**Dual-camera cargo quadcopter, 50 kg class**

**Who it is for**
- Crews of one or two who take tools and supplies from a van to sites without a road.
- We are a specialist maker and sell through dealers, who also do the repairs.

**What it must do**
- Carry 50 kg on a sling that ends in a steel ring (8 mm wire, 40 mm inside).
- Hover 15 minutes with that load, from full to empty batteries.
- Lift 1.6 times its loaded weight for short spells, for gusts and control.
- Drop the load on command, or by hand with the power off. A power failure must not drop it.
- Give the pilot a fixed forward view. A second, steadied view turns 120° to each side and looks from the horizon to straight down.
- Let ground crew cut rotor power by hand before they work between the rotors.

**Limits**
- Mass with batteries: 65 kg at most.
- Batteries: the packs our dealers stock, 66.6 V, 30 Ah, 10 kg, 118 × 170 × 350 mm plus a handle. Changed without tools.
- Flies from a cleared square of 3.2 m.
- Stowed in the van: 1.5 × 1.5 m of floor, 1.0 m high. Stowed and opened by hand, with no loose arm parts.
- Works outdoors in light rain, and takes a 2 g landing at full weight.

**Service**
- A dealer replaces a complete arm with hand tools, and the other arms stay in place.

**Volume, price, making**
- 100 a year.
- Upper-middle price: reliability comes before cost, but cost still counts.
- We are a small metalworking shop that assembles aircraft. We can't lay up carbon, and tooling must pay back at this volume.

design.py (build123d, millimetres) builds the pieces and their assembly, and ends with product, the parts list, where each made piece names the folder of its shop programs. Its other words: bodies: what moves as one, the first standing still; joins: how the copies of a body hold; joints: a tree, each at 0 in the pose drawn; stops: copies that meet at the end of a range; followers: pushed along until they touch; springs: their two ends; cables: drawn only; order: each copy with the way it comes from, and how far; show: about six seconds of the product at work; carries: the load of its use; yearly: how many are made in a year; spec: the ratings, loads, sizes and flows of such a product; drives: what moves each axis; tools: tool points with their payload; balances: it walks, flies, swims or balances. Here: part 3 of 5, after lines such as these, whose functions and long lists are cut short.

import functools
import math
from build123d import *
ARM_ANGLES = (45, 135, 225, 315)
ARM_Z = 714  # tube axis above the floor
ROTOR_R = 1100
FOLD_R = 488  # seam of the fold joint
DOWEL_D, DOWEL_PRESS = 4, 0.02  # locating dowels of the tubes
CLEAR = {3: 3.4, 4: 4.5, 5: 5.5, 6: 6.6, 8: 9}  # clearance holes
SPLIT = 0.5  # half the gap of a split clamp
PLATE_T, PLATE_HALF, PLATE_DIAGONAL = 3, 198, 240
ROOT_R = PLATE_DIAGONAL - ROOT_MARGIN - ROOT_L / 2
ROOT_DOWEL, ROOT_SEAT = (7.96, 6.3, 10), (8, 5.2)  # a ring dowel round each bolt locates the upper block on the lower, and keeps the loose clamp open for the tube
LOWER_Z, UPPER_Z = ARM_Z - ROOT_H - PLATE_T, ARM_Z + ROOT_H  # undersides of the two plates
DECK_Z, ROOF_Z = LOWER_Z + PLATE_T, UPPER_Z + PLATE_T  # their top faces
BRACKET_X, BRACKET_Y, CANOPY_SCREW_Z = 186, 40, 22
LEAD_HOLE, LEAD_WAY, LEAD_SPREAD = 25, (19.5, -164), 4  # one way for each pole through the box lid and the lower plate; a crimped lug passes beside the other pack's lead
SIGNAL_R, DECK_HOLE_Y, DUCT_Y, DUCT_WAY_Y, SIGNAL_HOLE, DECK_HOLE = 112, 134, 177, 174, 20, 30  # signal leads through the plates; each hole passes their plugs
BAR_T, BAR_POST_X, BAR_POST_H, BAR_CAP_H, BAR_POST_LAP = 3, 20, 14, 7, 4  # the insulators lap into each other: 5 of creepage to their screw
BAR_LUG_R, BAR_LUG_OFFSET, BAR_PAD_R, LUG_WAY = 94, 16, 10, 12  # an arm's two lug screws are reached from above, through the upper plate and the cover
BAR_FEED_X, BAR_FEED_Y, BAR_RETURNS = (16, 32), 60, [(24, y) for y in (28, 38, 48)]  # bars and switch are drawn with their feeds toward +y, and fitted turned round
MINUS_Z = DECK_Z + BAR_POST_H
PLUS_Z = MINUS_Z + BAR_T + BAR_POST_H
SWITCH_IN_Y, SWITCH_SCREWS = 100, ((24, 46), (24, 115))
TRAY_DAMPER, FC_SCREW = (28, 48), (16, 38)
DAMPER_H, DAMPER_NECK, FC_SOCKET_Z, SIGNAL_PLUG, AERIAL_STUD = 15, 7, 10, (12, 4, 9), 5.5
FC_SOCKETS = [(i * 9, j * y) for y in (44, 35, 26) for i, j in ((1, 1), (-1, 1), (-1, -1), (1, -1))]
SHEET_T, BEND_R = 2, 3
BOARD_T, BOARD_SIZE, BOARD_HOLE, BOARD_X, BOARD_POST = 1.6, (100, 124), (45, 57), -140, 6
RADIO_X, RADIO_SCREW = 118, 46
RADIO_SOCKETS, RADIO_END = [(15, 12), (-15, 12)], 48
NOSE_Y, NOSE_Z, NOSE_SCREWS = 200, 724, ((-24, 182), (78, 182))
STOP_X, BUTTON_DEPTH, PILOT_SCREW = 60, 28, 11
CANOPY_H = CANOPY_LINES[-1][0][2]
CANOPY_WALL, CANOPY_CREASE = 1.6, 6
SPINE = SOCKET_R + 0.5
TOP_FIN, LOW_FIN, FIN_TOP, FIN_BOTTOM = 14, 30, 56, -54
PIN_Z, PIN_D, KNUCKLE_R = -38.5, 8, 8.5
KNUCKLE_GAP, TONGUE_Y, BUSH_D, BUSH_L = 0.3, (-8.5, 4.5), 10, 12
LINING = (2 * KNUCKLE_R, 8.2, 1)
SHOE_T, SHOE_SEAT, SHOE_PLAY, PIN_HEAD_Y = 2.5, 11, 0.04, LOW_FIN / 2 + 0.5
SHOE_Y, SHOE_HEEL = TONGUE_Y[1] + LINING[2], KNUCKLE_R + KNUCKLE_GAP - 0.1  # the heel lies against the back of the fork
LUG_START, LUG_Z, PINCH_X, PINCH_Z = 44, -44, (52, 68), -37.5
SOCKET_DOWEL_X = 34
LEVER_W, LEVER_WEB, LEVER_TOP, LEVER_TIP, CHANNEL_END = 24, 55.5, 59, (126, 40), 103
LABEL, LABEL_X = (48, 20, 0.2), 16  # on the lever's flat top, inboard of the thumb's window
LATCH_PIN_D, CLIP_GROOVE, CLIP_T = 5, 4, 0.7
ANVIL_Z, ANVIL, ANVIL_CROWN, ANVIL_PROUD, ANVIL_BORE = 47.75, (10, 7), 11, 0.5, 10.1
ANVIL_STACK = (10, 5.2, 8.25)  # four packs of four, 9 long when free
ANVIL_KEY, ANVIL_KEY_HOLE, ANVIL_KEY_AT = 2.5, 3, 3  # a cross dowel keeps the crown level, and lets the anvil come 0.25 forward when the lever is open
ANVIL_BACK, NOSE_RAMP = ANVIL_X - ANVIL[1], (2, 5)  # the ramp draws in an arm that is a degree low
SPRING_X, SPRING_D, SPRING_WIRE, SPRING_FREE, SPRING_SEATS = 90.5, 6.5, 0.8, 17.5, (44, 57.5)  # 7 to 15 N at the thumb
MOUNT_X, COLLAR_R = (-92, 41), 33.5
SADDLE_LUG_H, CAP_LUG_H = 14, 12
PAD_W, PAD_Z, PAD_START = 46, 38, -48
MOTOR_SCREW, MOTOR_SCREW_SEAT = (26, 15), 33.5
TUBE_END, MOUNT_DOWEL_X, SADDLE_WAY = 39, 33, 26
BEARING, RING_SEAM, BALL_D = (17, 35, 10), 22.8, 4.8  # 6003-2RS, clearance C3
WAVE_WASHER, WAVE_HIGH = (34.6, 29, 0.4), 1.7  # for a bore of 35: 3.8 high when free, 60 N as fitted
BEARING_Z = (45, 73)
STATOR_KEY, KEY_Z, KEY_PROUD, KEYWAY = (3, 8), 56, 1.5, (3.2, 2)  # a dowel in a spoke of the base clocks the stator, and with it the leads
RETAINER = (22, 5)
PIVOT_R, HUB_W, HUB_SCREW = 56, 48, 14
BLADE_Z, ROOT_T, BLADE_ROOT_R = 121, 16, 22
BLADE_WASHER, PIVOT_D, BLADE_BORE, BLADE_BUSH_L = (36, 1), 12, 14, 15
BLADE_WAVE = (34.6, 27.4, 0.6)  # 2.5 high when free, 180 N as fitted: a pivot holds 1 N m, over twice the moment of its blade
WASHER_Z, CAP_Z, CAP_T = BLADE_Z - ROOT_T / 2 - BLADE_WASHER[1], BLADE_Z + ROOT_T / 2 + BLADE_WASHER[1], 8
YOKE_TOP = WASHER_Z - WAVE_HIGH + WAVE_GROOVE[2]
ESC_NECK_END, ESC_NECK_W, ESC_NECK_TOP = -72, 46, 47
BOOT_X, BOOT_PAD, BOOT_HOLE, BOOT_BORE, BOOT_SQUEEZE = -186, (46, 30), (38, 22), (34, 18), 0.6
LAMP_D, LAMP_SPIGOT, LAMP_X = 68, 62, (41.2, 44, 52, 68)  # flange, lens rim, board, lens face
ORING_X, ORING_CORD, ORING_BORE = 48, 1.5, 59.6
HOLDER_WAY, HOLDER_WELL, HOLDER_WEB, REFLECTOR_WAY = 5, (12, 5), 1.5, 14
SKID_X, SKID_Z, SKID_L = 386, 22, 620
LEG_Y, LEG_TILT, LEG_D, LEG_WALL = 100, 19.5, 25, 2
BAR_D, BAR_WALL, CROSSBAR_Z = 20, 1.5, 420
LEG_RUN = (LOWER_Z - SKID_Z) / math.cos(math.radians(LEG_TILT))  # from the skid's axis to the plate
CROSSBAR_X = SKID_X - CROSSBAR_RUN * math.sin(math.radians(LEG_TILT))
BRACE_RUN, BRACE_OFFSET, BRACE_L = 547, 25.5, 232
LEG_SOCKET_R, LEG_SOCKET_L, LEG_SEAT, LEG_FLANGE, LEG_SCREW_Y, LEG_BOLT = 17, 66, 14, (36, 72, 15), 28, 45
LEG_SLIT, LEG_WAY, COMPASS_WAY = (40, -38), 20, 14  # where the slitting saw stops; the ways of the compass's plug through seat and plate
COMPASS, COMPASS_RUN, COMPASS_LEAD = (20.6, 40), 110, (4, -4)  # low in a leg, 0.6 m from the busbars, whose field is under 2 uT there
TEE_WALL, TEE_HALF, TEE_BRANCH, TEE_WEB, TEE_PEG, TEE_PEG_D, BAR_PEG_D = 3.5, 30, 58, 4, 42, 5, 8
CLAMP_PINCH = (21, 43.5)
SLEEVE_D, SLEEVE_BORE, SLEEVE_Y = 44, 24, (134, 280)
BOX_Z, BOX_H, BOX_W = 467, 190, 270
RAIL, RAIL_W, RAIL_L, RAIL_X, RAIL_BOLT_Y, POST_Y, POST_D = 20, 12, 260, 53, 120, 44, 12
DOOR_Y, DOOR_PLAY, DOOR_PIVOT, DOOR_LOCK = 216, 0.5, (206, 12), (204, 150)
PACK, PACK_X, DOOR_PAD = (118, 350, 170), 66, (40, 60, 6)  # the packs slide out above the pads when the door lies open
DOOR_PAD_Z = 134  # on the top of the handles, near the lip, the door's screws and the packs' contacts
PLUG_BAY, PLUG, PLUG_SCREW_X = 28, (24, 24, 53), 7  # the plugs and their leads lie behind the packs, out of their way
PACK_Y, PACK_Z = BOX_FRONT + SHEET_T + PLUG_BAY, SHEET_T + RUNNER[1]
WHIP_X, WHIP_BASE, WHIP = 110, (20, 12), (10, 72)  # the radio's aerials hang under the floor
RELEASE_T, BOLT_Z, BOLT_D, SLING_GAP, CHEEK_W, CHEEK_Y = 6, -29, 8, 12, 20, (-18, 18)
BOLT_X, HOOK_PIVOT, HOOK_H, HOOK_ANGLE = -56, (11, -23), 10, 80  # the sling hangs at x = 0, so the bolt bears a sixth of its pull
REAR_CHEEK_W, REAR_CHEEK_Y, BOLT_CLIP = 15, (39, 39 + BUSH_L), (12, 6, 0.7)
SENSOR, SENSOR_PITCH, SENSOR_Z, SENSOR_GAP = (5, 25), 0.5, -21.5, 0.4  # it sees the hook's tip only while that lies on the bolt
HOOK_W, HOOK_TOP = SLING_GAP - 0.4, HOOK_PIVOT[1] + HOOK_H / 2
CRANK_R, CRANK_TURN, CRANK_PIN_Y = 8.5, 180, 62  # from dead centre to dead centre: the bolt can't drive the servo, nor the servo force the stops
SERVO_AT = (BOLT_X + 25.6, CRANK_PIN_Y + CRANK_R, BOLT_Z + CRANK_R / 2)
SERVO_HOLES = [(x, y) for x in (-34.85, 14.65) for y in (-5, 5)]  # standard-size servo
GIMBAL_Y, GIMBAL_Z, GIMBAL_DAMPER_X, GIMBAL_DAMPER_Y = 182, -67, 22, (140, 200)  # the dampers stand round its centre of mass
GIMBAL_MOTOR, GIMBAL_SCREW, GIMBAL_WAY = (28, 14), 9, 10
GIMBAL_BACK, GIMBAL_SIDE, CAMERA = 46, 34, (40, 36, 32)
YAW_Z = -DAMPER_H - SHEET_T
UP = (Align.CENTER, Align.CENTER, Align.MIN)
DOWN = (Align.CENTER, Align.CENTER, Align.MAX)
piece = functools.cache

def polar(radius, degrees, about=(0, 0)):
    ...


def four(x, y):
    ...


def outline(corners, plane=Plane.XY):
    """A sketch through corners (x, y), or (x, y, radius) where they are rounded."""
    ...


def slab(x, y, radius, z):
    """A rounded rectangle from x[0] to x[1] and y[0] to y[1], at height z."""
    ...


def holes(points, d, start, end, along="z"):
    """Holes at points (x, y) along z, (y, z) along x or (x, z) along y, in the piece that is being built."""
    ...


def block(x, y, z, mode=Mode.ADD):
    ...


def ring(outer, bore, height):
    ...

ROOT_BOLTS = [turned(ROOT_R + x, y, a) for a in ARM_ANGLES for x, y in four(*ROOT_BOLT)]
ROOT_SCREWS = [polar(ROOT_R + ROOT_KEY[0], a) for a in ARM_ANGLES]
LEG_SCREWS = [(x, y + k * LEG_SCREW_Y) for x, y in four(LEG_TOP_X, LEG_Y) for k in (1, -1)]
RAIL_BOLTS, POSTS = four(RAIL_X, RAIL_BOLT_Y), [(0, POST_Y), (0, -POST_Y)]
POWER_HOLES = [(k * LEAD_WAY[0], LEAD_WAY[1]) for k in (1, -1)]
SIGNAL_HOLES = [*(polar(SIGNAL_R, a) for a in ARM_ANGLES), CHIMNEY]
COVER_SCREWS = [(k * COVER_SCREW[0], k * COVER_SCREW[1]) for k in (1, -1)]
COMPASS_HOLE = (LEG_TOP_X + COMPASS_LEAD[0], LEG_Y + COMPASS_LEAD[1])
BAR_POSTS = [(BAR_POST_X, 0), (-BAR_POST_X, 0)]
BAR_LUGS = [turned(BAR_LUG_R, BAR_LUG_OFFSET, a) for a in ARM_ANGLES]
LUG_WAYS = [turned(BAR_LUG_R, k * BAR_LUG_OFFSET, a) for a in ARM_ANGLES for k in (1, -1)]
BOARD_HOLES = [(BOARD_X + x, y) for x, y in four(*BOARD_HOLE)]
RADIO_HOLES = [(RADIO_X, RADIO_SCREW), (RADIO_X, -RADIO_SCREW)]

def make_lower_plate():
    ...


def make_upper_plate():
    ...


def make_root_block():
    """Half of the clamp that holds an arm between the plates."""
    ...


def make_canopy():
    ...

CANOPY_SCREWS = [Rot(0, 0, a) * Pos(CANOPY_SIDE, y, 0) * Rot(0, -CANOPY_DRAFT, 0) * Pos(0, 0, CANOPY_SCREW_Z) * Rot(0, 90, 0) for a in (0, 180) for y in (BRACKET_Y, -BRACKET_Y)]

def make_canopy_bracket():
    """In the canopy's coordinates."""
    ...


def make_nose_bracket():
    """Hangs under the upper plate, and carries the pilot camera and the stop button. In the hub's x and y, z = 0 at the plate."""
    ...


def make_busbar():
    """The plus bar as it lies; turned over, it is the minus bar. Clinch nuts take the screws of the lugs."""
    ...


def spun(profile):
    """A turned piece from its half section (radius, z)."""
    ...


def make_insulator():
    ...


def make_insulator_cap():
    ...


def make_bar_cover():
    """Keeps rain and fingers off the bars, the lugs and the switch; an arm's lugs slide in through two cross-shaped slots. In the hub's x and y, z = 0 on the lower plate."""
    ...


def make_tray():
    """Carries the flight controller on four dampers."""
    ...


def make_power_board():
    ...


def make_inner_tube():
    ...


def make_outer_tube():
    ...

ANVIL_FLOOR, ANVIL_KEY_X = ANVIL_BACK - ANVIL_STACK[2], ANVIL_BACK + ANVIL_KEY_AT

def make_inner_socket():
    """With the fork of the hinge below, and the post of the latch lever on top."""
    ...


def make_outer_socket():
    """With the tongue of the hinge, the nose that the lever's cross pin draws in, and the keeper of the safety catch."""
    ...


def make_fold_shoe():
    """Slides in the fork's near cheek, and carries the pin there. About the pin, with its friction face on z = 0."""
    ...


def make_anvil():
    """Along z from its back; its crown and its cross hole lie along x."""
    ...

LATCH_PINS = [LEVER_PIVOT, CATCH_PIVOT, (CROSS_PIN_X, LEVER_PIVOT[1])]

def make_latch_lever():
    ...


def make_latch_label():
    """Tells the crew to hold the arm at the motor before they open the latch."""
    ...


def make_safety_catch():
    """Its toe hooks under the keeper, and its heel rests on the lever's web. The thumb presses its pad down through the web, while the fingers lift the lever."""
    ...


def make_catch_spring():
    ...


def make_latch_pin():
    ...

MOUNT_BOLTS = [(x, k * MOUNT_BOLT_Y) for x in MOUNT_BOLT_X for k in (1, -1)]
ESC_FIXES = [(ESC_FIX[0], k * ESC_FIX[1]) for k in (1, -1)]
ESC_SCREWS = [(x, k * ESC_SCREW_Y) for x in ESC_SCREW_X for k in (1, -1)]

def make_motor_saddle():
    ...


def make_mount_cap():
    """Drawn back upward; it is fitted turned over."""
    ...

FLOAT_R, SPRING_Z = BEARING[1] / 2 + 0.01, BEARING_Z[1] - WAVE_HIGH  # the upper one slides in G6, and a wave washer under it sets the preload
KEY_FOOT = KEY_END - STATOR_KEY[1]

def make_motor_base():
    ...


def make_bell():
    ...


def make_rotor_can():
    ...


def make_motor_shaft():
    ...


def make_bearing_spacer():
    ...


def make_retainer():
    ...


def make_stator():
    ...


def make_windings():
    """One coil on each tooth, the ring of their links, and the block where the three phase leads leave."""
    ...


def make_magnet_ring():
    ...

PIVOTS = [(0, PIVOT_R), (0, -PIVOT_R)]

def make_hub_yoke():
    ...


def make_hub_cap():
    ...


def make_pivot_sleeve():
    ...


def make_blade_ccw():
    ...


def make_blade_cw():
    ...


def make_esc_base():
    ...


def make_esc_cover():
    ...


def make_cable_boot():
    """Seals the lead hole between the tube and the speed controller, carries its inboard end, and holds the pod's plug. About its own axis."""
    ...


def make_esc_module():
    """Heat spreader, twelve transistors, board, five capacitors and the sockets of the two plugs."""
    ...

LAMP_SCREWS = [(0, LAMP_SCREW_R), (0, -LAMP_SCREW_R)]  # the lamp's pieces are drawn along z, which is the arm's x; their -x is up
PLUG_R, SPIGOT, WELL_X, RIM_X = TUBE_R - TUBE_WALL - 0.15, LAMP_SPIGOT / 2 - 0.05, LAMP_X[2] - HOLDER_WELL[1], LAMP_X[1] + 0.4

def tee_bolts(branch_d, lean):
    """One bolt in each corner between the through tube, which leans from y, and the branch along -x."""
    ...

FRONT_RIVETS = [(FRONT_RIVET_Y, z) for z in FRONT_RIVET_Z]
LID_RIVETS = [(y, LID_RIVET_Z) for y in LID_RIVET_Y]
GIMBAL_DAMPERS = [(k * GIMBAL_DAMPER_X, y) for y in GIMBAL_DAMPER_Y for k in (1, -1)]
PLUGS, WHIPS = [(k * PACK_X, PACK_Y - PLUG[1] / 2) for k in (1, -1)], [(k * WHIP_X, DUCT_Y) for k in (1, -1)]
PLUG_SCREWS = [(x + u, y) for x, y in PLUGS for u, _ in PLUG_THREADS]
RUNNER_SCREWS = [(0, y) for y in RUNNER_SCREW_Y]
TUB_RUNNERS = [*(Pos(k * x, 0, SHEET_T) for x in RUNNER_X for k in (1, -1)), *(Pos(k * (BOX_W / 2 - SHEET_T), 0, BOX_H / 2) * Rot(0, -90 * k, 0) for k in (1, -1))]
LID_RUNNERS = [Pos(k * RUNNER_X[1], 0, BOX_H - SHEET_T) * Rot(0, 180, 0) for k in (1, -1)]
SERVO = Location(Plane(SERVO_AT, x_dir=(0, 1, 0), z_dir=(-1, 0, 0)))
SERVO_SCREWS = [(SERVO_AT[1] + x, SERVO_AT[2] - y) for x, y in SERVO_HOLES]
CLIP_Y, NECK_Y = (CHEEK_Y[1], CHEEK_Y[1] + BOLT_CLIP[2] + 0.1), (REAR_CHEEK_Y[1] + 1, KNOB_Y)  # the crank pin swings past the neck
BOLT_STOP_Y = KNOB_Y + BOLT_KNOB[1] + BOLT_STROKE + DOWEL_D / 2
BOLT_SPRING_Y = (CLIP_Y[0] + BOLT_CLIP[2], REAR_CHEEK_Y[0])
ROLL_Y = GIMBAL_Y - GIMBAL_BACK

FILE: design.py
@piece
def make_power_switch():
    """Solid-state main switch with precharge and current sensor. In the x and y of the bars, z = 0 on the lower plate."""
    top, x = PLUS_Z - DECK_Z, (BAR_FEED_X[0] - 8, BAR_FEED_X[1] + 8)
    terminals = [(u, y) for u in BAR_FEED_X for y in (BAR_FEED_Y, SWITCH_IN_Y)]
    with BuildPart() as switch:
        extrude(slab(x, (BAR_FEED_Y - 8, SWITCH_IN_Y + 9), 3, 0), top - 5)
        extrude(slab((x[0] + 8, x[1] - 8), (SWITCH_SCREWS[0][1] - 5, SWITCH_SCREWS[1][1] + 5), 3, 0), 3)
        with Locations(*terminals):
            Cylinder(6.5, top, align=UP)
        holes(terminals, 6, top - 12, top)
        holes(SWITCH_SCREWS, CLEAR[3], 0, 3)
    return switch.part


LUG_T, LUG_W, LUG_L = 2, 12, 26


def lug(barrel):
    """Tube lug for M6; its palm lies on z = 0, its barrel points to +x."""
    with BuildPart() as part:
        with BuildSketch():
            with Locations((3, 0)):
                SlotOverall(19, LUG_W)
        extrude(amount=LUG_T)
        with Locations(Pos(10, 0, barrel / 2) * Rot(0, 90, 0)):
            Cylinder(barrel / 2, LUG_L - 10, align=UP)
        holes([(0, 0)], 6.4, 0, LUG_T)
    return part.part


ARM_LUG_D, FEED_LUG_D = 8, 10


@piece
def make_arm_lug():
    return lug(ARM_LUG_D)


@piece
def make_feed_lug():
    return lug(FEED_LUG_D)


RING_T, RING_L, RING_D = 0.8, 17, 4.4


@piece
def make_ring_terminal():
    """For M4; it lies as a lug does."""
    with BuildPart() as terminal:
        Cylinder(4, RING_T, align=UP)
        block((0, 8), (-1.5, 1.5), (0, RING_T))
        with Locations(Pos(6, 0, RING_D / 2) * Rot(0, 90, 0)):
            Cylinder(RING_D / 2, RING_L - 6, align=UP)
        holes([(0, 0)], 4.3, 0, RING_T)
    return terminal.part


@piece
def make_signal_plug():
    """Keyed by the rib on one side."""
    with BuildPart() as plug:
        Box(*SIGNAL_PLUG, align=UP)
        block((-2, 2), (0, SIGNAL_PLUG[1] / 2 + 1), (0, SIGNAL_PLUG[2]))
    return plug.part


@piece
def make_flight_controller():
    """Carrier with its rows of sockets, and the cube that holds the three inertial units."""
    with BuildPart() as unit:
        extrude(slab((-22, 22), (-50, 50), 4, 0), 14)
        extrude(slab((-19, 19), (-19, 19), 3, 14), 16)
        with Locations(*[(x, y, FC_SOCKET_Z) for x, y in FC_SOCKETS]):
            add(make_signal_plug(), mode=Mode.SUBTRACT)
        holes(four(*FC_SCREW), 3, 0, 8)
    return unit.part


@piece
def make_radio():
    """Finned case with two ears, and the sockets of its two aerials."""
    with BuildPart() as unit:
        extrude(slab((-26, 26), (-39, 39), 3, 0), 20)
        extrude(slab((-7, 7), (-RADIO_SCREW - 6, RADIO_SCREW + 6), 4, 0), 3)
        for k in range(-3, 4):
            block((6 * k - 1.5, 6 * k + 1.5), (-32, 32), (16, 20), Mode.SUBTRACT)
        with Locations(*on_y(RADIO_SOCKETS, RADIO_END - 10)):
            Cylinder(4, 10, align=UP)
        holes([(0, RADIO_SCREW), (0, -RADIO_SCREW)], CLEAR[3], 0, 3)
    return unit.part


@piece
def make_radio_aerial():
    """Its lead leaves the side of its base."""
    (base, high), (d, length) = WHIP_BASE, WHIP
    return spun([(0, -AERIAL_STUD), (6, -AERIAL_STUD), (6, 0), (base / 2, 0), (base / 2, high, 2), (d / 2, high), (d / 2, length, 4), (0, length)])


@piece
def make_compass():
    """A potted cylinder, about its middle."""
    with BuildPart() as unit:
        Cylinder(COMPASS[0] / 2, COMPASS[1])
        chamfer(unit.edges().filter_by(GeomType.CIRCLE), 1)
        holes([(0, 0)], 3, -COMPASS[0] / 2, -3, "x")
    return unit.part


@piece
def make_gnss_aerial():
    return spun([(0, -AERIAL_STUD), (6, -AERIAL_STUD), (6, 0), (19, 0), (19, 2), (13, 6.5, 8), (0, 8)])


@piece
def make_pilot_camera():
    """Looks along z; its front face is z = 0."""
    with BuildPart() as camera:
        Box(32, 22, 20, align=DOWN)
        fillet(camera.edges().filter_by(Axis.Z), 3)
        Cylinder(7, 18, align=UP)
        holes([(0, 0)], 10, 17, 18)
        holes([(PILOT_SCREW + 1, 0), (-PILOT_SCREW - 1, 0)], 3, -8, 0)
    return camera.part


@piece
def make_stop_button():
    """Its mushroom head stands 9 out of the canopy."""
    return spun([(0, -BUTTON_DEPTH), (7, -BUTTON_DEPTH), (7, -15), (8, -15), (8, 0), (10, 0), (10, 5), (6.5, 5), (6.5, 13), (15, 13), (15, 26, 4), (0, 27)])


@piece
def make_cargo_camera():
    """Looks along y, from the middle of the gimbal."""
    with BuildPart() as camera:
        Box(*CAMERA)
        fillet(camera.edges().filter_by(Axis.X), 6)
        with Locations(Pos(-7, 0, 0) * Rot(-90, 0, 0), Pos(10, 0, 0) * Rot(-90, 0, 0)):
            Cylinder(8, CAMERA[1] / 2 + 4, align=UP)
        for x in (-7, 10):
            holes([(x, 0)], 12, CAMERA[1] / 2 + 3, CAMERA[1], "y")
        holes([(GIMBAL_SCREW, 0), (-GIMBAL_SCREW, 0)], CLEAR[3], -CAMERA[0], CAMERA[0], "x")
    return camera.part


MOTOR_THREADS = [(GIMBAL_SCREW, 0), (-GIMBAL_SCREW, 0)]


@piece
def make_gimbal_stator():
    with BuildPart() as stator:
        Cylinder(GIMBAL_MOTOR[0] / 2, 6, align=UP)
        holes([(0, 0)], 8.05, 0, 6)
        holes(MOTOR_THREADS, 3, 0, 5.5)
    return stator.part


@piece
def make_gimbal_rotor():
    d, h = GIMBAL_MOTOR
    with BuildPart() as rotor:
        revolve(outline([(3, 0.5), (4, 0.5), (4, 6.1), (d / 2, 6.1), (d / 2, h), (3, h)], Plane.XZ), Axis.Z)
        holes(MOTOR_THREADS, 3, h - 6.5, h)
    return rotor.part


@piece
def make_servo_case():
    """Standard size: the ears' underside is z = 0, the output's axis is z."""
    with BuildPart() as case:
        extrude(slab((-30.3, 10.1), (-10, 10), 1, -26.7), 36.7)
        extrude(slab((-37.35, 17.15), (-10, 10), 1.6, 0), 2.5)
        Cylinder(6.5, 11.6, align=UP)
        holes([(0, 0)], 6, 9.6, 11.6)
        holes(SERVO_HOLES, 4.4, 0, 2.5)
    return case.part


@piece
def make_servo_output():
    """The splined output with its aluminium arm along x."""
    with BuildPart() as output:
        with Locations((0, 0, 9.6)):
            Cylinder(2.95, 3, align=UP)
        with BuildSketch(Plane.XY.offset(12.1)):
            Circle(5.5)
            with Locations((CRANK_R / 2, 0)):
                SlotCenterToCenter(CRANK_R, 8)
        extrude(amount=4.5)
        holes([(CRANK_R, 0)], 4, 12.1, 16.6)
    return output.part


@piece
def make_hook_sensor():
    """Its face is z = 0; its lead leaves the other end."""
    return make_dowel(*SENSOR)


# ======== Standard parts
SCREW_HEADS = {"ISO4762": {3: (5.5, 3, 2.5), 4: (7, 4, 3), 5: (8.5, 5, 4), 6: (10, 6, 5)},
               "ISO7380": {3: (5.7, 1.65, 2), 4: (7.6, 2.2, 2.5), 5: (9.5, 2.75, 3), 6: (10.5, 3.3, 4), 8: (14, 4.4, 5)},
               "ISO10642": {6: (13.44, 3.72, 4)}}  # across, high, key
NUTS = {"ISO10511 M4": (4, 7, 3.2, 5), "ISO7040 M5": (5, 8, 4.7, 6.2),
        "aerial nut": (12, 15, 2.5, 2.5), "button nut": (16, 18, 3, 3), "sensor nut": (5, 8, 2.5, 2.5)}  # thread, across flats, hexagon's height, whole height
CLINCH = {4: (5.4, 7.9, 2), 6: (8.7, 11, 4)}  # shank, body, height
FLANGE_NUT_H, CONICAL_WASHER, CONICAL_HIGH = 7.3, (14, 6.4, 1.5), 1.6


@piece
def make_screw(size):
    norm, thread = size.split(" M")
    d, length = map(int, thread.split("x"))
    head, high, key = SCREW_HEADS[norm][d]
    r, h, top = d / 2, head / 2, 0 if norm == "ISO10642" else high
    crown = {"ISO4762": [(r, 0), (h, 0), (h, 0.9 * high), (h - 0.1 * high, high)], "ISO7380": [(r, 0), (h, 0), (h, 0.15 * high), (0.8 * h, 0.62 * high), (0.7 * key, high)],
             "ISO10642": [(r, -high), (h, 0)]}[norm]
    with BuildPart() as screw:
        revolve(outline([(0, -length), (0.8 * r, -length), (r, 0.1 * d - length), *crown, (0, top)], Plane.XZ), Axis.Z)
        with BuildSketch(Plane.XY.offset(top)):
            RegularPolygon(key / 2, 6, major_radius=False)
        extrude(amount=-0.55 * high, mode=Mode.SUBTRACT)
    return screw.part


@piece
def make_nut(size):
    d, flats, high, whole = NUTS[size]
    with BuildPart() as nut:
        with BuildSketch():
            RegularPolygon(flats / 2, 6, major_radius=False)
        extrude(amount=high)
        Cylinder(0.45 * flats, whole, align=UP)
        Hole(d / 2)
    return nut.part


@piece
def make_flange_nut():
    with BuildPart() as nut:
        revolve(outline([(0, 0), (7.1, 0), (7.1, 1.1), (5, 1.9), (0, 1.9)], Plane.XZ), Axis.Z)
        with BuildSketch():
            RegularPolygon(5, 6, major_radius=False)
        extrude(amount=FLANGE_NUT_H - 1.3)
        Cylinder(4.5, FLANGE_NUT_H, align=UP)
        Hole(3)
    return nut.part


@piece
def make_conical_washer():
    """At its fitted height."""
    outer, bore, thick = CONICAL_WASHER
    return spun([(bore / 2, CONICAL_HIGH - thick), (outer / 2, 0), (outer / 2, thick), (bore / 2, CONICAL_HIGH)])


@piece
def make_crank_pin():
    with BuildPart() as pin:
        add(make_dowel(4, 10))
        block((-0.3, 0.3), (-2, 2), (8.6, 10), Mode.SUBTRACT)
    return pin.part


@piece
def make_cable_bush():
    r = GIMBAL_WAY / 2 - 0.03
    return spun([(r - 1.2, -SHEET_T + 0.1), (r, -SHEET_T + 0.1), (r, 0), (r + 0.8, 0), (r + 0.8, 1), (r - 1.2, 1, 0.8)])


@piece
def make_clinch_nut(d):
    shank, body, high = CLINCH[d]
    return spun([(d / 2, -0.9), (shank / 2, -0.9), (shank / 2, 0), (body / 2, 0), (body / 2, high), (d / 2, high)])


@piece
def make_dowel(d, length):
    return spun([(0, 0), (0.4 * d, 0), (d / 2, 0.1 * d), (d / 2, length - 0.1 * d), (0.4 * d, length), (0, length)])


@piece
def make_ring(outer, bore, height):
    """Washers, spacers and bushes."""
    return ring(outer, bore, height)


def raceway(radius, ball):
    """The room that a bearing's balls sweep, at the edge of a ring."""
    with BuildPart() as room:
        with Locations((0, 0, BEARING[2] / 2)):
            Torus(radius, ball / 2)
    return room.part


@piece
def make_outer_ring():
    with BuildPart() as outer:
        add(ring(BEARING[1], RING_SEAM + 0.5, BEARING[2]))
        add(raceway(RING_SEAM / 2, BALL_D + 0.04), mode=Mode.SUBTRACT)
    return outer.part


@piece
def make_inner_ring():
    with BuildPart() as inner:
        add(ring(RING_SEAM, BEARING[0], BEARING[2]))
        add(raceway(RING_SEAM / 2, BALL_D))
    return inner.part

@piece
def make_wave_washer(outer, bore, thick):
    """Three waves, at its fitted height."""
    wave = (WAVE_HIGH - thick) / 2
    edges = [Edge.make_spline([(*polar(d / 2, a), wave + wave * math.cos(math.radians(3 * a))) for a in range(0, 360, 10)], periodic=True) for d in (bore, outer)]
    with BuildPart() as washer:
        extrude(Face.make_surface_from_curves(*edges), thick, dir=(0, 0, 1))
    return washer.part


@piece
def make_rivet():
    grip = 2 * SHEET_T
    return spun([(0, -grip - 1.8), (1.8, -grip - 1.2), (2.6, -grip), (1.5, -grip), (1.5, 0), (2.6, 0), (1.8, 1.2), (0, 1.8)])


@piece
def make_e_clip(outer=9, groove=CLIP_GROOVE, thick=CLIP_T):
    with BuildPart() as clip:
        add(ring(outer, groove, thick))
        block((0, outer), (-0.425 * groove, 0.425 * groove), (0, thick), Mode.SUBTRACT)
    return clip.part


@piece
def make_fold_pin():
    """Shoulder screw 8 x 30, M6; the shoulder's end is z = 0."""
    r = PIN_D / 2 - 0.01
    with BuildPart() as screw:
        revolve(outline([(0, -11), (2.4, -11), (3, -10.4), (3, 0), (r, 0), (r, LOW_FIN), (6.5, LOW_FIN), (6.5, LOW_FIN + 5), (6, LOW_FIN + 5.5), (0, LOW_FIN + 5.5)], Plane.XZ), Axis.Z)
        with BuildSketch(Plane.XY.offset(LOW_FIN + 5.5)):
            RegularPolygon(2, 6, major_radius=False)
        extrude(amount=-3.3, mode=Mode.SUBTRACT)
    return screw.part


@piece
def make_o_ring():
    with BuildPart() as seal:
        Torus((ORING_BORE + ORING_CORD) / 2, ORING_CORD / 2)
    return seal.part


@piece
def make_grommet(hole, bore, panel):
    lip = 1.5 if hole < 16 else 2
    h, b, f = hole / 2, bore / 2, hole / 2 + lip
    return spun([(b, -panel - lip), (f, -panel - lip), (f, -panel), (h, -panel), (h, 0), (f, 0), (f, lip), (b, lip)])


@piece
def make_split_grommet():
    """Is closed round its lead, and pushed into the plate from above."""
    r = COMPASS_WAY / 2 + 0.2
    with BuildPart() as grommet:
        add(spun([(1.6, -PLATE_T), (r - 0.6, -PLATE_T), (r, 1 - PLATE_T), (r, 0), (r + 1.2, 0), (r + 1.2, 1.5), (1.6, 1.5)]))
        block((0, COMPASS_WAY), (-0.15, 0.15), (-PLATE_T, 1.5), Mode.SUBTRACT)
    return grommet.part


@piece
def make_damper(panel):
    """A hollow ball with a neck and a head at each end: one is pulled through the panel under z = 0, the other through a sheet."""
    neck, head, top = DAMPER_NECK / 2, DAMPER_NECK / 2 + 2, DAMPER_H + SHEET_T
    outside = [(head - 1.5, -panel - 2), (head, -panel), (neck, -panel), (neck, 0), (head, 0), (head, 1.5), (9, DAMPER_H / 2, 6),
               (head, DAMPER_H - 1.5), (head, DAMPER_H), (neck, DAMPER_H), (neck, top), (head, top), (head - 1.5, top + 2)]
    inside = [(2, top + 2), (2, DAMPER_H - 2), (head - 1.2, DAMPER_H - 2), (7.8, DAMPER_H / 2, 5), (head - 1.2, 2), (2, 2), (2, -panel - 2)]
    return spun([*outside, *inside])


@piece
def make_thumb_screw():
    """Its collar sits in the door's keyhole. Its hollow tip is drawn before it is flared behind the nut."""
    return spun([(0, -9.6), (1.1, -9.6), (1.1, -10.7), (1.6, -10.7), (2, -10.3), (2, -1.8), (3.6, -1.8), (4, -1.4), (4, 0), (8, 0), (8, 7), (0, 7)])


@piece
def make_brace_plug():
    r = BAR_D / 2 - BAR_WALL + 0.04
    return spun([(0, 3), (BAR_D / 2, 3, 1.5), (BAR_D / 2, 0), (r, 0), (r, -11), (r - 1, -12), (r - 2, -12), (r - 2, 0), (0, 0)])


@piece
def make_skid_cap():
    r = LEG_D / 2
    return spun([(r, -25), (r + 1.8, -25), (r + 1.8, 8, 10), (0, 8), (0, 0), (r, 0)])


# ======== Where the copies lie
def on_z(points, z, way=1):
    """Places at points (x, y), with their z along way."""
    return [Pos(x, y, z) * Rot(90 - 90 * way, 0, 0) for x, y in points]


def on_y(points, y, way=1):
    return [Pos(x, y, z) * Rot(-90 * way, 0, 0) for x, z in points]


def on_x(points, x, way=1):
    return [Location(Plane((x, y, z), x_dir=(0, 1, 0), z_dir=(way, 0, 0))) for y, z in points]


def each_side(points, x, way=1):
    return on_x(points, x, way) + on_x(points, -x, -way)


def within(frames, places):
    return [frame * place for frame in frames for place in places]


O, OVER = [(0, 0)], Rot(180, 0, 0)
ARMS = [Rot(0, 0, a) * Pos(0, 0, ARM_Z) for a in ARM_ANGLES]
ROOTS, FOLDS, PODS = (within(ARMS, [Pos(r, 0, 0)]) for r in (ROOT_R, FOLD_R, ROTOR_R))
LAMPS = within(PODS, [Rot(0, 90, 0)])
BLADES = [Pos(x, y, BLADE_Z) * Rot(0, 0, 180) for x, y in PIVOTS]
AFT, HALVES = [Rot(0, 0, 180)], [OVER, Location()]
SIDES = [Location(), *AFT]
SKIDS = within(SIDES, [Pos(SKID_X, 0, SKID_Z) * Rot(0, -LEG_TILT, 0)])
LEGS = within(SKIDS, [Pos(0, k * LEG_Y, 0) for k in (1, -1)])
SKID_TEES, CLAMPS, LEG_TOPS = (within(LEGS, [p]) for p in (Rot(0, 90, 0), Pos(0, 0, BRACE_RUN), Pos(0, 0, LEG_RUN)))
BAR_TEES = within(SIDES, [Pos(CROSSBAR_X, k * LEG_Y, CROSSBAR_Z) * Rot(90, 0, 0) for k in (1, -1)])
BOX, RIM = [Pos(0, 0, BOX_Z)], [Pos(0, 0, LOWER_Z)]
TEE_FACE = SPLIT + TEE_WEB
PLUS_FEEDS, SWITCH_FEEDS = ([(x, y) for x in BAR_FEED_X] for y in (BAR_FEED_Y, SWITCH_IN_Y))
MINUS_FEEDS, MINUS_LUGS, MINUS_RETURNS = ([(-x, y) for x, y in points] for points in (PLUS_FEEDS, BAR_LUGS, BAR_RETURNS))
PLUS_TOP, MINUS_TOP = PLUS_Z + BAR_T, MINUS_Z + BAR_T
TRAY_Z, BOARD_Z = ROOF_Z + DAMPER_H, ROOF_Z + BOARD_POST
GIMBAL_MOTORS = within(BOX, on_z([(0, GIMBAL_Y)], YAW_Z, -1) + on_y([(0, GIMBAL_Z)], ROLL_Y) + on_x([(GIMBAL_Y, GIMBAL_Z)], GIMBAL_SIDE, -1))
CRANK = BOX[0] * SERVO * Rot(0, 0, CRANK_TURN)
WALL_X, DOOR_X = BOX_W / 2 - SHEET_T, BOX_W / 2 + DOOR_PLAY + SHEET_T
RUNNERS = within(BOX, TUB_RUNNERS + LID_RUNNERS)
SIGNAL_PLUGS = FC_SOCKETS[:11]  # four arms, compass, board A, main switch, radio, GNSS, board B, hook sensor
HINGE, BOLT_AXIS, SENSOR_AXIS = [(0, PIN_Z)], [(BOLT_X, BOLT_Z)], [(BOLT_X, SENSOR_Z)]

places = {
    # hub
    "Lower plate": RIM, "Upper plate": on_z(O, UPPER_Z), "Canopy": RIM,
    "Root block": within(ROOTS, HALVES), "Root dowel": on_z(ROOT_BOLTS, ARM_Z - ROOT_SEAT[1]),
    "Root bolt": on_z(ROOT_BOLTS, ROOF_Z), "Root nut": on_z(ROOT_BOLTS, LOWER_Z, -1), "Root screw": on_z(ROOT_SCREWS, ROOF_Z),
    "Canopy bracket": within(RIM, SIDES),
    "Bracket screw": on_z(four(BRACKET_X, BRACKET_Y), LOWER_Z, -1), "Bracket nut": on_z(four(BRACKET_X, BRACKET_Y), DECK_Z + SHEET_T),
    "Canopy screw": within(RIM, CANOPY_SCREWS), "Canopy nut": within(within(RIM, CANOPY_SCREWS), on_z(O, -CANOPY_WALL - SHEET_T, -1)),
    "Power grommet": on_z(POWER_HOLES, DECK_Z), "Compass grommet": on_z([COMPASS_HOLE], DECK_Z), "Deck grommet": on_z([(0, DECK_HOLE_Y)], ROOF_Z),
    "Signal grommet": on_z(SIGNAL_HOLES, ROOF_Z), "Duct grommet": on_z([(0, DUCT_WAY_Y)], DECK_Z), "Blanking grommet": on_z(LUG_WAYS, ROOF_Z),
    # power and avionics
    "Busbar": within(AFT, [Pos(0, 0, MINUS_TOP) * Rot(0, 180, 0), Pos(0, 0, PLUS_Z)]),
    "Insulator": on_z(BAR_POSTS, DECK_Z) + on_z(BAR_POSTS, MINUS_TOP),
    "Insulator cap": on_z(BAR_POSTS, PLUS_TOP), "Busbar screw": on_z(BAR_POSTS, PLUS_TOP + BAR_CAP_H), "Busbar nut": on_z(BAR_POSTS, LOWER_Z, -1),
    "Power switch": within(AFT, on_z(O, DECK_Z)), "Switch screw": within(AFT, on_z(SWITCH_SCREWS, DECK_Z + 3)),
    "Arm lug": within(ARMS, [Pos(BAR_LUG_R, BAR_LUG_OFFSET, PLUS_TOP - ARM_Z), Pos(BAR_LUG_R, -BAR_LUG_OFFSET, MINUS_TOP - ARM_Z)]),
    "Feed lug": within(AFT, within(on_z(SWITCH_FEEDS, PLUS_Z) + on_z(MINUS_FEEDS, MINUS_TOP), [Rot(0, 0, 90)])),
    "Lug screw": within(AFT, on_z(BAR_LUGS, PLUS_TOP + LUG_T) + on_z(MINUS_LUGS + MINUS_FEEDS, MINUS_TOP + LUG_T)),
    "Lug nut": within(AFT, on_z(BAR_LUGS, PLUS_Z, -1) + on_z(MINUS_LUGS + MINUS_FEEDS, MINUS_Z, -1)),
    "Terminal screw": within(AFT, on_z(PLUS_FEEDS, PLUS_TOP + CONICAL_HIGH) + on_z(SWITCH_FEEDS, PLUS_Z + LUG_T)), "Terminal washer": within(AFT, on_z(PLUS_FEEDS, PLUS_TOP)),
    "Ring terminal": within(AFT, on_z(MINUS_RETURNS, MINUS_TOP)), "Ring screw": within(AFT, on_z(MINUS_RETURNS, MINUS_TOP + RING_T)),
    "Ring nut": within(AFT, on_z(MINUS_RETURNS, MINUS_Z, -1)),
    "Bar cover": on_z(O, DECK_Z), "Cover screw": on_z(COVER_SCREWS, DECK_Z + 3),
    "Tray damper": on_z(four(*TRAY_DAMPER), ROOF_Z), "Tray": on_z(O, TRAY_Z),
    "Flight controller": on_z(O, TRAY_Z + SHEET_T), "Controller screw": on_z(four(*FC_SCREW), TRAY_Z, -1),
    "Signal plug": on_z(SIGNAL_PLUGS, TRAY_Z + SHEET_T + FC_SOCKET_Z),
    "Power board": on_z([(BOARD_X, 0)], BOARD_Z), "Board spacer": on_z(BOARD_HOLES, ROOF_Z), "Board screw": on_z(BOARD_HOLES, BOARD_Z + BOARD_T),
    "Radio": on_z([(RADIO_X, 0)], ROOF_Z), "Radio screw": on_z(RADIO_HOLES, ROOF_Z + 3),
    "GNSS aerial": on_z(O, LOWER_Z + CANOPY_H), "Radio aerial": within(BOX, on_z(WHIPS, 0, -1)),
    "Aerial nut": on_z(O, LOWER_Z + CANOPY_H - CANOPY_WALL, -1) + within(BOX, on_z(WHIPS, SHEET_T)),
    "Compass": within(LEGS[:1], on_z([(COMPASS[0] / 2 - LEG_D / 2 + LEG_WALL, 0)], COMPASS_RUN)), "Compass screw": within(LEGS[:1], on_x([(0, COMPASS_RUN)], -LEG_D / 2, -1)),
    "Nose bracket": on_z(O, UPPER_Z), "Nose screw": on_z(NOSE_SCREWS, UPPER_Z - SHEET_T, -1),
    "Pilot camera": on_y([(0, NOSE_Z)], NOSE_Y - SHEET_T), "Pilot camera screw": on_y([(k * (PILOT_SCREW + 1), NOSE_Z) for k in (1, -1)], NOSE_Y),
    "Stop button": on_y([(STOP_X, NOSE_Z)], NOSE_Y), "Button nut": on_y([(STOP_X, NOSE_Z)], NOSE_Y - SHEET_T, -1),
    # arms and fold joints
    "Inner tube": ARMS, "Outer tube": ARMS, "Inner socket": FOLDS, "Outer socket": FOLDS, "Latch lever": FOLDS, "Safety catch": FOLDS,
    "Inner pinch screw": within(FOLDS, on_y([(-x, PINCH_Z) for x in PINCH_X], LOW_FIN / 2)),
    "Outer pinch screw": within(FOLDS, on_y([(x, PINCH_Z) for x in PINCH_X], LOW_FIN / 2)),
    "Inner dowel": within(FOLDS, on_z([(-SOCKET_DOWEL_X, 0)], SPINE - 6)), "Outer dowel": within(FOLDS, on_z([(SOCKET_DOWEL_X, 0)], SPINE - 6)),
    "Fold pin": within(FOLDS, on_y(HINGE, PIN_HEAD_Y - LOW_FIN)), "Fold shoe": within(FOLDS, on_y(HINGE, SHOE_Y)),
    "Fold washer": within(FOLDS, on_y(HINGE, -LOW_FIN / 2, -1)), "Fold nut": within(FOLDS, on_y(HINGE, -LOW_FIN / 2 - CONICAL_HIGH, -1)),
    "Fold bush": within(FOLDS, on_y(HINGE, (sum(TONGUE_Y) - BUSH_L) / 2)), "Fold lining": within(FOLDS, on_y(HINGE, TONGUE_Y[1]) + on_y(HINGE, TONGUE_Y[0], -1)),
    "Latch pin": within(FOLDS, on_y(LATCH_PINS, LEVER_W / 2)), "Latch clip": within(FOLDS, on_y(LATCH_PINS, -LEVER_W / 2 - 0.15, -1)),
    "Anvil": within(FOLDS, on_x([(0, ANVIL_Z)], ANVIL_BACK)), "Anvil spring": within(FOLDS, on_x([(0, ANVIL_Z)], ANVIL_FLOOR)),
    "Anvil dowel": within(FOLDS, on_y([(ANVIL_KEY_X, ANVIL_Z)], -TOP_FIN / 2)),
    "Catch spring": within(FOLDS, on_z([(SPRING_X, 0)], SPRING_SEATS[0])), "Latch label": within(FOLDS, on_z([(LABEL_X, 0)], LEVER_TOP)),
    # pods
    "Motor saddle": PODS, "Mount cap": within(PODS, [OVER]), "Mount bolt": within(PODS, on_z(MOUNT_BOLTS, -CAP_LUG_H, -1)),
    "Mount dowel": within(PODS, on_z([(MOUNT_DOWEL_X, 0)], PAD_Z - 12)), "Motor screw": within(PODS, on_z(four(*MOTOR_SCREW), MOTOR_SCREW_SEAT, -1)),
    "Motor base": PODS, "Stator": PODS, "Windings": PODS, "Magnet ring": PODS, "Rotor can": PODS, "Bell": PODS, "Motor shaft": PODS,
    "Stator key": within(PODS, on_x([(0, KEY_Z)], KEY_FOOT)),
    "Bearing outer ring": within(PODS, [Pos(0, 0, z) for z in BEARING_Z]), "Bearing inner ring": within(PODS, [Pos(0, 0, z) for z in BEARING_Z]),
    "Bearing spacer": within(PODS, on_z(O, BEARING_Z[0] + BEARING[2])), "Bearing spring": within(PODS, on_z(O, SPRING_Z)),
    "Retainer": within(PODS, on_z(O, BEARING_Z[0] - RETAINER[1])), "Retainer screw": within(PODS, on_z(O, BEARING_Z[0] - RETAINER[1], -1)),
    "Hub yoke": PODS, "Hub cap": PODS, "Hub screw": within(PODS, on_z(four(HUB_SCREW, HUB_SCREW), CAP_Z + CAP_T)),
    "Pivot sleeve": within(PODS, on_z(PIVOTS, YOKE_TOP)), "Pivot screw": within(PODS, on_z(PIVOTS, CAP_Z + CAP_T)),
    "Wave washer": within(PODS, on_z(PIVOTS, WASHER_Z - WAVE_HIGH)), "Blade washer": within(PODS, on_z(PIVOTS, WASHER_Z) + on_z(PIVOTS, BLADE_Z + ROOT_T / 2)),
    "Blade CCW": within(PODS[::2], BLADES), "Blade CW": within(PODS[1::2], BLADES), "Blade bush": within(PODS, on_z(PIVOTS, BLADE_Z - BLADE_BUSH_L / 2)),
    "ESC base": PODS, "ESC cover": PODS, "ESC module": PODS, "Phase plug": PODS, "Phase seal": PODS,
    "Cable boot": within(PODS, [Pos(BOOT_X, 0, 0)]), "Pod plug": within(PODS, [Pos(BOOT_X, 0, 0)]),
    "ESC screw": within(PODS, on_z(ESC_SCREWS, COLLAR_R, -1)), "ESC fixing screw": within(PODS, on_z(ESC_FIXES, ESC_NECK_TOP)),
    "Lamp holder": LAMPS, "Lamp lens": LAMPS, "Lamp seal": within(LAMPS, on_z(O, ORING_X)), "Lamp board": within(LAMPS, on_z(O, LAMP_X[2])),
    "Reflector": within(LAMPS, on_z(O, LAMP_X[2] + BOARD_T)), "Lamp grommet": within(LAMPS, on_z(O, WELL_X)),
    "Lamp washer": within(LAMPS, on_z(LAMP_SCREWS, LAMP_X[3])), "Lamp screw": within(LAMPS, on_z(LAMP_SCREWS, LAMP_X[3] + 0.5)),
    # landing gear
    "Leg": LEGS, "Leg socket": LEG_TOPS, "Leg screw": on_z(LEG_SCREWS, DECK_Z),
    "Leg bolt": within(LEG_TOPS, on_y([(0, -LEG_BOLT)], LEG_SOCKET_R - 1)), "Leg nut": within(LEG_TOPS, on_y([(0, -LEG_BOLT)], 1 - LEG_SOCKET_R, -1)),
    "Skid": within(SKIDS, on_y(O, 0)), "Skid sleeve": within(SKIDS, on_y(O, SLEEVE_Y[0]) + on_y(O, -SLEEVE_Y[0], -1)),
    "Skid cap": within(SKIDS, on_y(O, SKID_L / 2) + on_y(O, -SKID_L / 2, -1)),
    "Skid tee": within(SKID_TEES, [Location(), OVER]), "Crossbar tee A": BAR_TEES, "Crossbar tee B": within(BAR_TEES, [OVER]),
    "Skid tee bolt": within(SKID_TEES, on_z(tee_bolts(LEG_D, 0), TEE_FACE)), "Skid tee nut": within(SKID_TEES, on_z(tee_bolts(LEG_D, 0), -TEE_FACE, -1)),
    "Crossbar tee bolt": within(BAR_TEES, on_z(tee_bolts(BAR_D, LEG_TILT), TEE_FACE)), "Crossbar tee nut": within(BAR_TEES, on_z(tee_bolts(BAR_D, LEG_TILT), -TEE_FACE, -1)),
    "Crossbar": [Pos(0, k * LEG_Y, CROSSBAR_Z) * Rot(0, 90, 0) for k in (1, -1)],
    "Side brace": within(SKIDS, on_y([(-BRACE_OFFSET, BRACE_RUN)], 0)), "Brace clamp": CLAMPS,
    "Brace plug": within(SKIDS, [p for k in (1, -1) for p in on_y([(-BRACE_OFFSET, BRACE_RUN)], k * BRACE_L / 2, k)]),
    "Brace screw": within(CLAMPS, on_x([(CLAMP_PINCH[0], 0)], 6) + on_z([(-CLAMP_PINCH[1], 0)], -6, -1)),
    "Brace nut": within(CLAMPS, on_x([(CLAMP_PINCH[0], 0)], -6, -1) + on_z([(-CLAMP_PINCH[1], 0)], 6)),
    # battery box
    "Box tub": BOX, "Box lid": BOX, "Box front": BOX, "Box door": BOX,
    "Front rivet": within(BOX, each_side(FRONT_RIVETS, BOX_W / 2 + SHEET_T)), "Lid rivet": within(BOX, each_side(LID_RIVETS, BOX_W / 2)),
    "Box rail": within(BOX, on_z([(k * RAIL_X, 0) for k in (-1, 0, 1)], BOX_H + RAIL / 2)),
    "Rail bolt": on_z(RAIL_BOLTS, DECK_Z), "Lid nut": within(BOX, on_z(RAIL_BOLTS, BOX_H - SHEET_T, -1)),
    "Box post": within(BOX, on_z(POSTS, SHEET_T)), "Post bolt": on_z(POSTS, DECK_Z), "Release screw": within(BOX, on_z(POSTS, -RELEASE_T, -1)),
    "Lid grommet": within(BOX, on_z(POWER_HOLES, BOX_H)), "Pack guide": BOX,
    "Pack runner": RUNNERS, "Runner screw": within(RUNNERS, on_z(RUNNER_SCREWS, -SHEET_T, -1)),
    "Front pad": within(BOX, [Pos(0, PACK_Y - PLUG_BAY / 2, PACK_Z) * Rot(0, 0, 90)]),
    "Door pad": within(BOX, on_y([(k * PACK_X, DOOR_PAD_Z) for k in (1, -1)], DOOR_Y, -1)),
    "Door pin": within(BOX, each_side([DOOR_PIVOT], DOOR_X)), "Door clip": within(BOX, each_side([DOOR_PIVOT], WALL_X - 0.15, -1)),
    "Door screw": within(BOX, each_side([DOOR_LOCK], DOOR_X)), "Door nut": within(BOX, each_side([DOOR_LOCK], WALL_X, -1)),
    "Battery": within(BOX, on_z([(k * PACK_X, PACK_Y) for k in (1, -1)], PACK_Z)),
    "Battery plug": within(BOX, on_z(PLUGS, BOX_H - SHEET_T)), "Plug screw": within(BOX, on_z(PLUG_SCREWS, BOX_H)),
    # cargo release and gimbal
    "Release body": BOX, "Release hook": BOX, "Hook pin": within(BOX, on_y([HOOK_PIVOT], LEVER_W / 2)), "Hook clip": within(BOX, on_y([HOOK_PIVOT], -LEVER_W / 2 - 0.15, -1)),
    "Release bolt": within(BOX, on_y(BOLT_AXIS, 0)), "Bolt stop": within(BOX, on_z([(BOLT_X, BOLT_STOP_Y)], 0, -1)),
    "Bolt bush": within(BOX, on_y(BOLT_AXIS, SLING_GAP / 2) + on_y(BOLT_AXIS, REAR_CHEEK_Y[0])),
    "Bolt clip": within(BOX, on_y(BOLT_AXIS, CLIP_Y[0])), "Bolt spring": within(BOX, on_y(BOLT_AXIS, BOLT_SPRING_Y[0])),
    "Hook sensor": within(BOX, on_y(SENSOR_AXIS, -HOOK_W / 2 - SENSOR_GAP, -1)), "Sensor nut": within(BOX, on_y(SENSOR_AXIS, CHEEK_Y[0], -1)),
    "Servo case": within(BOX, [SERVO]), "Servo output": [CRANK], "Crank pin": within([CRANK], on_z([(CRANK_R, 0)], 12.1)),
    "Servo screw": within(BOX, on_x(SERVO_SCREWS, SERVO_AT[0])),
    "Gimbal damper": within(BOX, on_z(GIMBAL_DAMPERS, 0, -1)), "Gimbal plate": BOX, "Yaw arm": BOX, "Roll arm": BOX,
    "Gimbal stator": GIMBAL_MOTORS, "Gimbal rotor": GIMBAL_MOTORS,
    "Stator screw": within(GIMBAL_MOTORS, on_z(MOTOR_THREADS, -SHEET_T, -1)), "Rotor screw": within(GIMBAL_MOTORS[:2], on_z(MOTOR_THREADS, GIMBAL_MOTOR[1] + SHEET_T)),
    "Cable bush": within(GIMBAL_MOTORS[:1], on_z(O, -SHEET_T, -1)) + within(GIMBAL_MOTORS[:2], on_z(O, GIMBAL_MOTOR[1] + SHEET_T)),
    "Cargo camera": within(BOX, on_z([(0, GIMBAL_Y)], GIMBAL_Z)), "Cargo camera screw": within(GIMBAL_MOTORS[2:], on_z(MOTOR_THREADS, GIMBAL_MOTOR[1] + CAMERA[0])),
}

# Every screw without a lock nut goes in with medium threadlocker; the root bolts are tightened to 8 N m, the pinch and mount screws to 4, the fold nuts until the level arm just stays up.
SCREWS = {
    "Root bolt": "ISO4762 M6x85", "Root screw": "ISO7380 M5x10", "Bracket screw": "ISO7380 M4x8", "Canopy screw": "ISO7380 M4x8", "Busbar screw": "ISO4762 M4x50", "Switch screw": "ISO7380 M3x6",
    "Lug screw": "ISO7380 M6x10", "Terminal screw": "ISO7380 M6x12", "Ring screw": "ISO7380 M4x10", "Cover screw": "ISO7380 M3x6", "Controller screw": "ISO7380 M3x8",
    "Board screw": "ISO7380 M3x12", "Radio screw": "ISO7380 M3x6", "Nose screw": "ISO7380 M3x6", "Pilot camera screw": "ISO7380 M3x8", "Compass screw": "ISO7380 M3x8",
    "Inner pinch screw": "ISO4762 M5x30", "Outer pinch screw": "ISO4762 M5x30", "Mount bolt": "ISO4762 M5x25", "Motor screw": "ISO4762 M5x16", "Retainer screw": "ISO10642 M6x16",
    "Hub screw": "ISO7380 M5x50", "Pivot screw": "ISO7380 M8x35", "ESC screw": "ISO7380 M3x10", "ESC fixing screw": "ISO4762 M4x20", "Lamp screw": "ISO7380 M3x25",
    "Leg screw": "ISO7380 M6x16", "Leg bolt": "ISO4762 M5x40", "Skid tee bolt": "ISO4762 M5x16", "Crossbar tee bolt": "ISO4762 M5x16", "Brace screw": "ISO4762 M4x20",
    "Rail bolt": "ISO4762 M6x30", "Post bolt": "ISO4762 M6x40", "Release screw": "ISO4762 M6x20", "Servo screw": "ISO7380 M4x8", "Plug screw": "ISO7380 M4x10",
    "Stator screw": "ISO7380 M3x6", "Rotor screw": "ISO7380 M3x6", "Cargo camera screw": "ISO4762 M3x45", "Runner screw": "ISO7380 M4x8",
}
HEX_NUTS = {"Busbar nut": "ISO10511 M4", "Ring nut": "ISO10511 M4",
            "Leg nut": "ISO7040 M5", "Skid tee nut": "ISO7040 M5", "Crossbar tee nut": "ISO7040 M5", "Brace nut": "ISO10511 M4"}
CLINCH_NUTS = {"Bracket nut": 4, "Canopy nut": 4, "Door nut": 4, "Lid nut": 6, "Lug nut": 6}
DOWELS = {"Inner dowel": (DOWEL_D, 6), "Outer dowel": (DOWEL_D, 6), "Mount dowel": (DOWEL_D, 12), "Bolt stop": (DOWEL_D, 28), "Anvil dowel": (ANVIL_KEY, TOP_FIN), "Stator key": STATOR_KEY}
GROMMETS = {"Power grommet": (LEAD_HOLE, 20, PLATE_T), "Duct grommet": (LEAD_HOLE, 20, PLATE_T), "Lid grommet": (LEAD_HOLE, 20, SHEET_T), "Deck grommet": (DECK_HOLE, 24, PLATE_T),
            "Signal grommet": (SIGNAL_HOLE, 15, PLATE_T), "Blanking grommet": (LUG_WAY, 0, PLATE_T), "Lamp grommet": (HOLDER_WAY, 3, HOLDER_WEB)}


def standard(name):
    """The copies of a screw, nut, dowel or grommet."""
    part = (make_screw(SCREWS[name]) if name in SCREWS else make_nut(HEX_NUTS[name]) if name in HEX_NUTS else make_clinch_nut(CLINCH_NUTS[name]) if name in CLINCH_NUTS
            else make_dowel(*DOWELS[name]) if name in DOWELS else make_grommet(*GROMMETS[name]))
    return [place * part for place in places[name]]


if __name__ == "__main__":
    assembly = Compound(children=[
        *[place * make_lower_plate() for place in places["Lower plate"]],  # Lower plate
        *[place * make_upper_plate() for place in places["Upper plate"]],  # Upper plate
        *[place * make_canopy() for place in places["Canopy"]],  # Canopy
        *[place * make_root_block() for place in places["Root block"]],  # Root block
        *[place * make_ring(*ROOT_DOWEL) for place in places["Root dowel"]],  # Root dowel
        *standard("Root bolt"),  # Root bolt
        *[place * make_flange_nut() for place in places["Root nut"]],  # Root nut
        *standard("Root screw"),  # Root screw
        *[place * make_canopy_bracket() for place in places["Canopy bracket"]],  # Canopy bracket
        *standard("Bracket screw"),  # Bracket screw
        *standard("Bracket nut"),  # Bracket nut
        *standard("Canopy screw"),  # Canopy screw
        *standard("Canopy nut"),  # Canopy nut
        *standard("Power grommet"),  # Power grommet
        *standard("Signal grommet"),  # Signal grommet
        *standard("Deck grommet"),  # Deck grommet
        *standard("Duct grommet"),  # Duct grommet
        *standard("Blanking grommet"),  # Blanking grommet
        *[place * make_split_grommet() for place in places["Compass grommet"]],  # Compass grommet
        *[place * make_busbar() for place in places["Busbar"]],  # Busbar
        *[place * make_insulator() for place in places["Insulator"]],  # Insulator
        *[place * make_insulator_cap() for place in places["Insulator cap"]],  # Insulator cap
        *standard("Busbar screw"),  # Busbar screw
        *standard("Busbar nut"),  # Busbar nut
        *[place * make_power_switch() for place in places["Power switch"]],  # Power switch
        *standard("Switch screw"),  # Switch screw
        *[place * make_arm_lug() for place in places["Arm lug"]],  # Arm lug
        *[place * make_feed_lug() for place in places["Feed lug"]],  # Feed lug
        *standard("Lug screw"),  # Lug screw
        *standard("Lug nut"),  # Lug nut
        *standard("Terminal screw"),  # Terminal screw
        *[place * make_conical_washer() for place in places["Terminal washer"]],  # Terminal washer
        *[place * make_ring_terminal() for place in places["Ring terminal"]],  # Ring terminal
        *standard("Ring screw"),  # Ring screw
        *standard("Ring nut"),  # Ring nut
        *[place * make_bar_cover() for place in places["Bar cover"]],  # Bar cover
        *standard("Cover screw"),  # Cover screw
        *[place * make_damper(PLATE_T) for place in places["Tray damper"]],  # Tray damper
        *[place * make_tray() for place in places["Tray"]],  # Tray
        *[place * make_flight_controller() for place in places["Flight controller"]],  # Flight controller
        *standard("Controller screw"),  # Controller screw
        *[place * make_signal_plug() for place in places["Signal plug"]],  # Signal plug
        *[place * make_power_board() for place in places["Power board"]],  # Power board
        *[place * make_ring(6, 3.2, BOARD_POST) for place in places["Board spacer"]],  # Board spacer
        *standard("Board screw"),  # Board screw
        *[place * make_radio() for place in places["Radio"]],  # Radio
        *standard("Radio screw"),  # Radio screw
        *[place * make_gnss_aerial() for place in places["GNSS aerial"]],  # GNSS aerial

        *[place * make_radio_aerial() for place in places["Radio aerial"]],  # Radio aerial
        *[place * make_nut("aerial nut") for place in places["Aerial nut"]],  # Aerial nut
        *[place * make_compass() for place in places["Compass"]],  # Compass
        *standard("Compass screw"),  # Compass screw
        *[place * make_nose_bracket() for place in places["Nose bracket"]],  # Nose bracket
        *standard("Nose screw"),  # Nose screw
        *[place * make_pilot_camera() for place in places["Pilot camera"]],  # Pilot camera
        *standard("Pilot camera screw"),  # Pilot camera screw
        *[place * make_stop_button() for place in places["Stop button"]],  # Stop button
        *[place * make_nut("button nut") for place in places["Button nut"]],  # Button nut
        *[place * make_inner_tube() for place in places["Inner tube"]],  # Inner tube
        *[place * make_outer_tube() for place in places["Outer tube"]],  # Outer tube
        *[place * make_inner_socket() for place in places["Inner socket"]],  # Inner socket
        *[place * make_outer_socket() for place in places["Outer socket"]],  # Outer socket
        *[place * make_latch_lever() for place in places["Latch lever"]],  # Latch lever
        *[place * make_safety_catch() for place in places["Safety catch"]],  # Safety catch
        *standard("Inner pinch screw"),  # Inner pinch screw
        *standard("Outer pinch screw"),  # Outer pinch screw
        *standard("Inner dowel"),  # Inner dowel
        *standard("Outer dowel"),  # Outer dowel
        *[place * make_fold_pin() for place in places["Fold pin"]],  # Fold pin
        *[place * make_flange_nut() for place in places["Fold nut"]],  # Fold nut
        *[place * make_ring(BUSH_D, PIN_D + 0.02, BUSH_L) for place in places["Fold bush"]],  # Fold bush
        *[place * make_ring(*LINING) for place in places["Fold lining"]],  # Fold lining
        *[place * make_fold_shoe() for place in places["Fold shoe"]],  # Fold shoe
        *[place * make_conical_washer() for place in places["Fold washer"]],  # Fold washer
        *[place * make_latch_pin() for place in places["Latch pin"]],  # Latch pin
        *[place * make_e_clip() for place in places["Latch clip"]],  # Latch clip
        *[place * make_anvil() for place in places["Anvil"]],  # Anvil
        *[place * make_ring(*ANVIL_STACK) for place in places["Anvil spring"]],  # Anvil spring
        *standard("Anvil dowel"),  # Anvil dowel
        *[place * make_catch_spring() for place in places["Catch spring"]],  # Catch spring
        *[place * make_latch_label() for place in places["Latch label"]],  # Latch label
        *[place * make_motor_saddle() for place in places["Motor saddle"]],  # Motor saddle
        *[place * make_mount_cap() for place in places["Mount cap"]],  # Mount cap
        *standard("Mount bolt"),  # Mount bolt
        *standard("Mount dowel"),  # Mount dowel
        *standard("Motor screw"),  # Motor screw
        *[place * make_motor_base() for place in places["Motor base"]],  # Motor base
        *[place * make_stator() for place in places["Stator"]],  # Stator
        *standard("Stator key"),  # Stator key
        *[place * make_windings() for place in places["Windings"]],  # Windings
        *[place * make_magnet_ring() for place in places["Magnet ring"]],  # Magnet ring
        *[place * make_rotor_can() for place in places["Rotor can"]],  # Rotor can
        *[place * make_bell() for place in places["Bell"]],  # Bell
        *[place * make_motor_shaft() for place in places["Motor shaft"]],  # Motor shaft
        *[place * make_outer_ring() for place in places["Bearing outer ring"]],  # Bearing outer ring
        *[place * make_inner_ring() for place in places["Bearing inner ring"]],  # Bearing inner ring
        *[place * make_bearing_spacer() for place in places["Bearing spacer"]],  # Bearing spacer
        *[place * make_wave_washer(*WAVE_WASHER) for place in places["Bearing spring"]],  # Bearing spring
        *[place * make_retainer() for place in places["Retainer"]],  # Retainer
        *standard("Retainer screw"),  # Retainer screw
        *[place * make_hub_yoke() for place in places["Hub yoke"]],  # Hub yoke
        *[place * make_hub_cap() for place in places["Hub cap"]],  # Hub cap
        *standard("Hub screw"),  # Hub screw
        *[place * make_pivot_sleeve() for place in places["Pivot sleeve"]],  # Pivot sleeve
        *standard("Pivot screw"),  # Pivot screw
        *[place * make_ring(BLADE_WASHER[0], PIVOT_D + 0.1, BLADE_WASHER[1]) for place in places["Blade washer"]],  # Blade washer
        *[place * make_wave_washer(*BLADE_WAVE) for place in places["Wave washer"]],  # Wave washer
        *[place * make_blade_ccw() for place in places["Blade CCW"]],  # Blade CCW
        *[place * make_blade_cw() for place in places["Blade CW"]],  # Blade CW
        *[place * make_ring(BLADE_BORE, PIVOT_D, BLADE_BUSH_L) for place in places["Blade bush"]],  # Blade bush
        *[place * make_esc_base() for place in places["ESC base"]],  # ESC base
        *[place * make_esc_cover() for place in places["ESC cover"]],  # ESC cover
        *[place * make_esc_module() for place in places["ESC module"]],  # ESC module
        *[place * make_cable_boot() for place in places["Cable boot"]],  # Cable boot
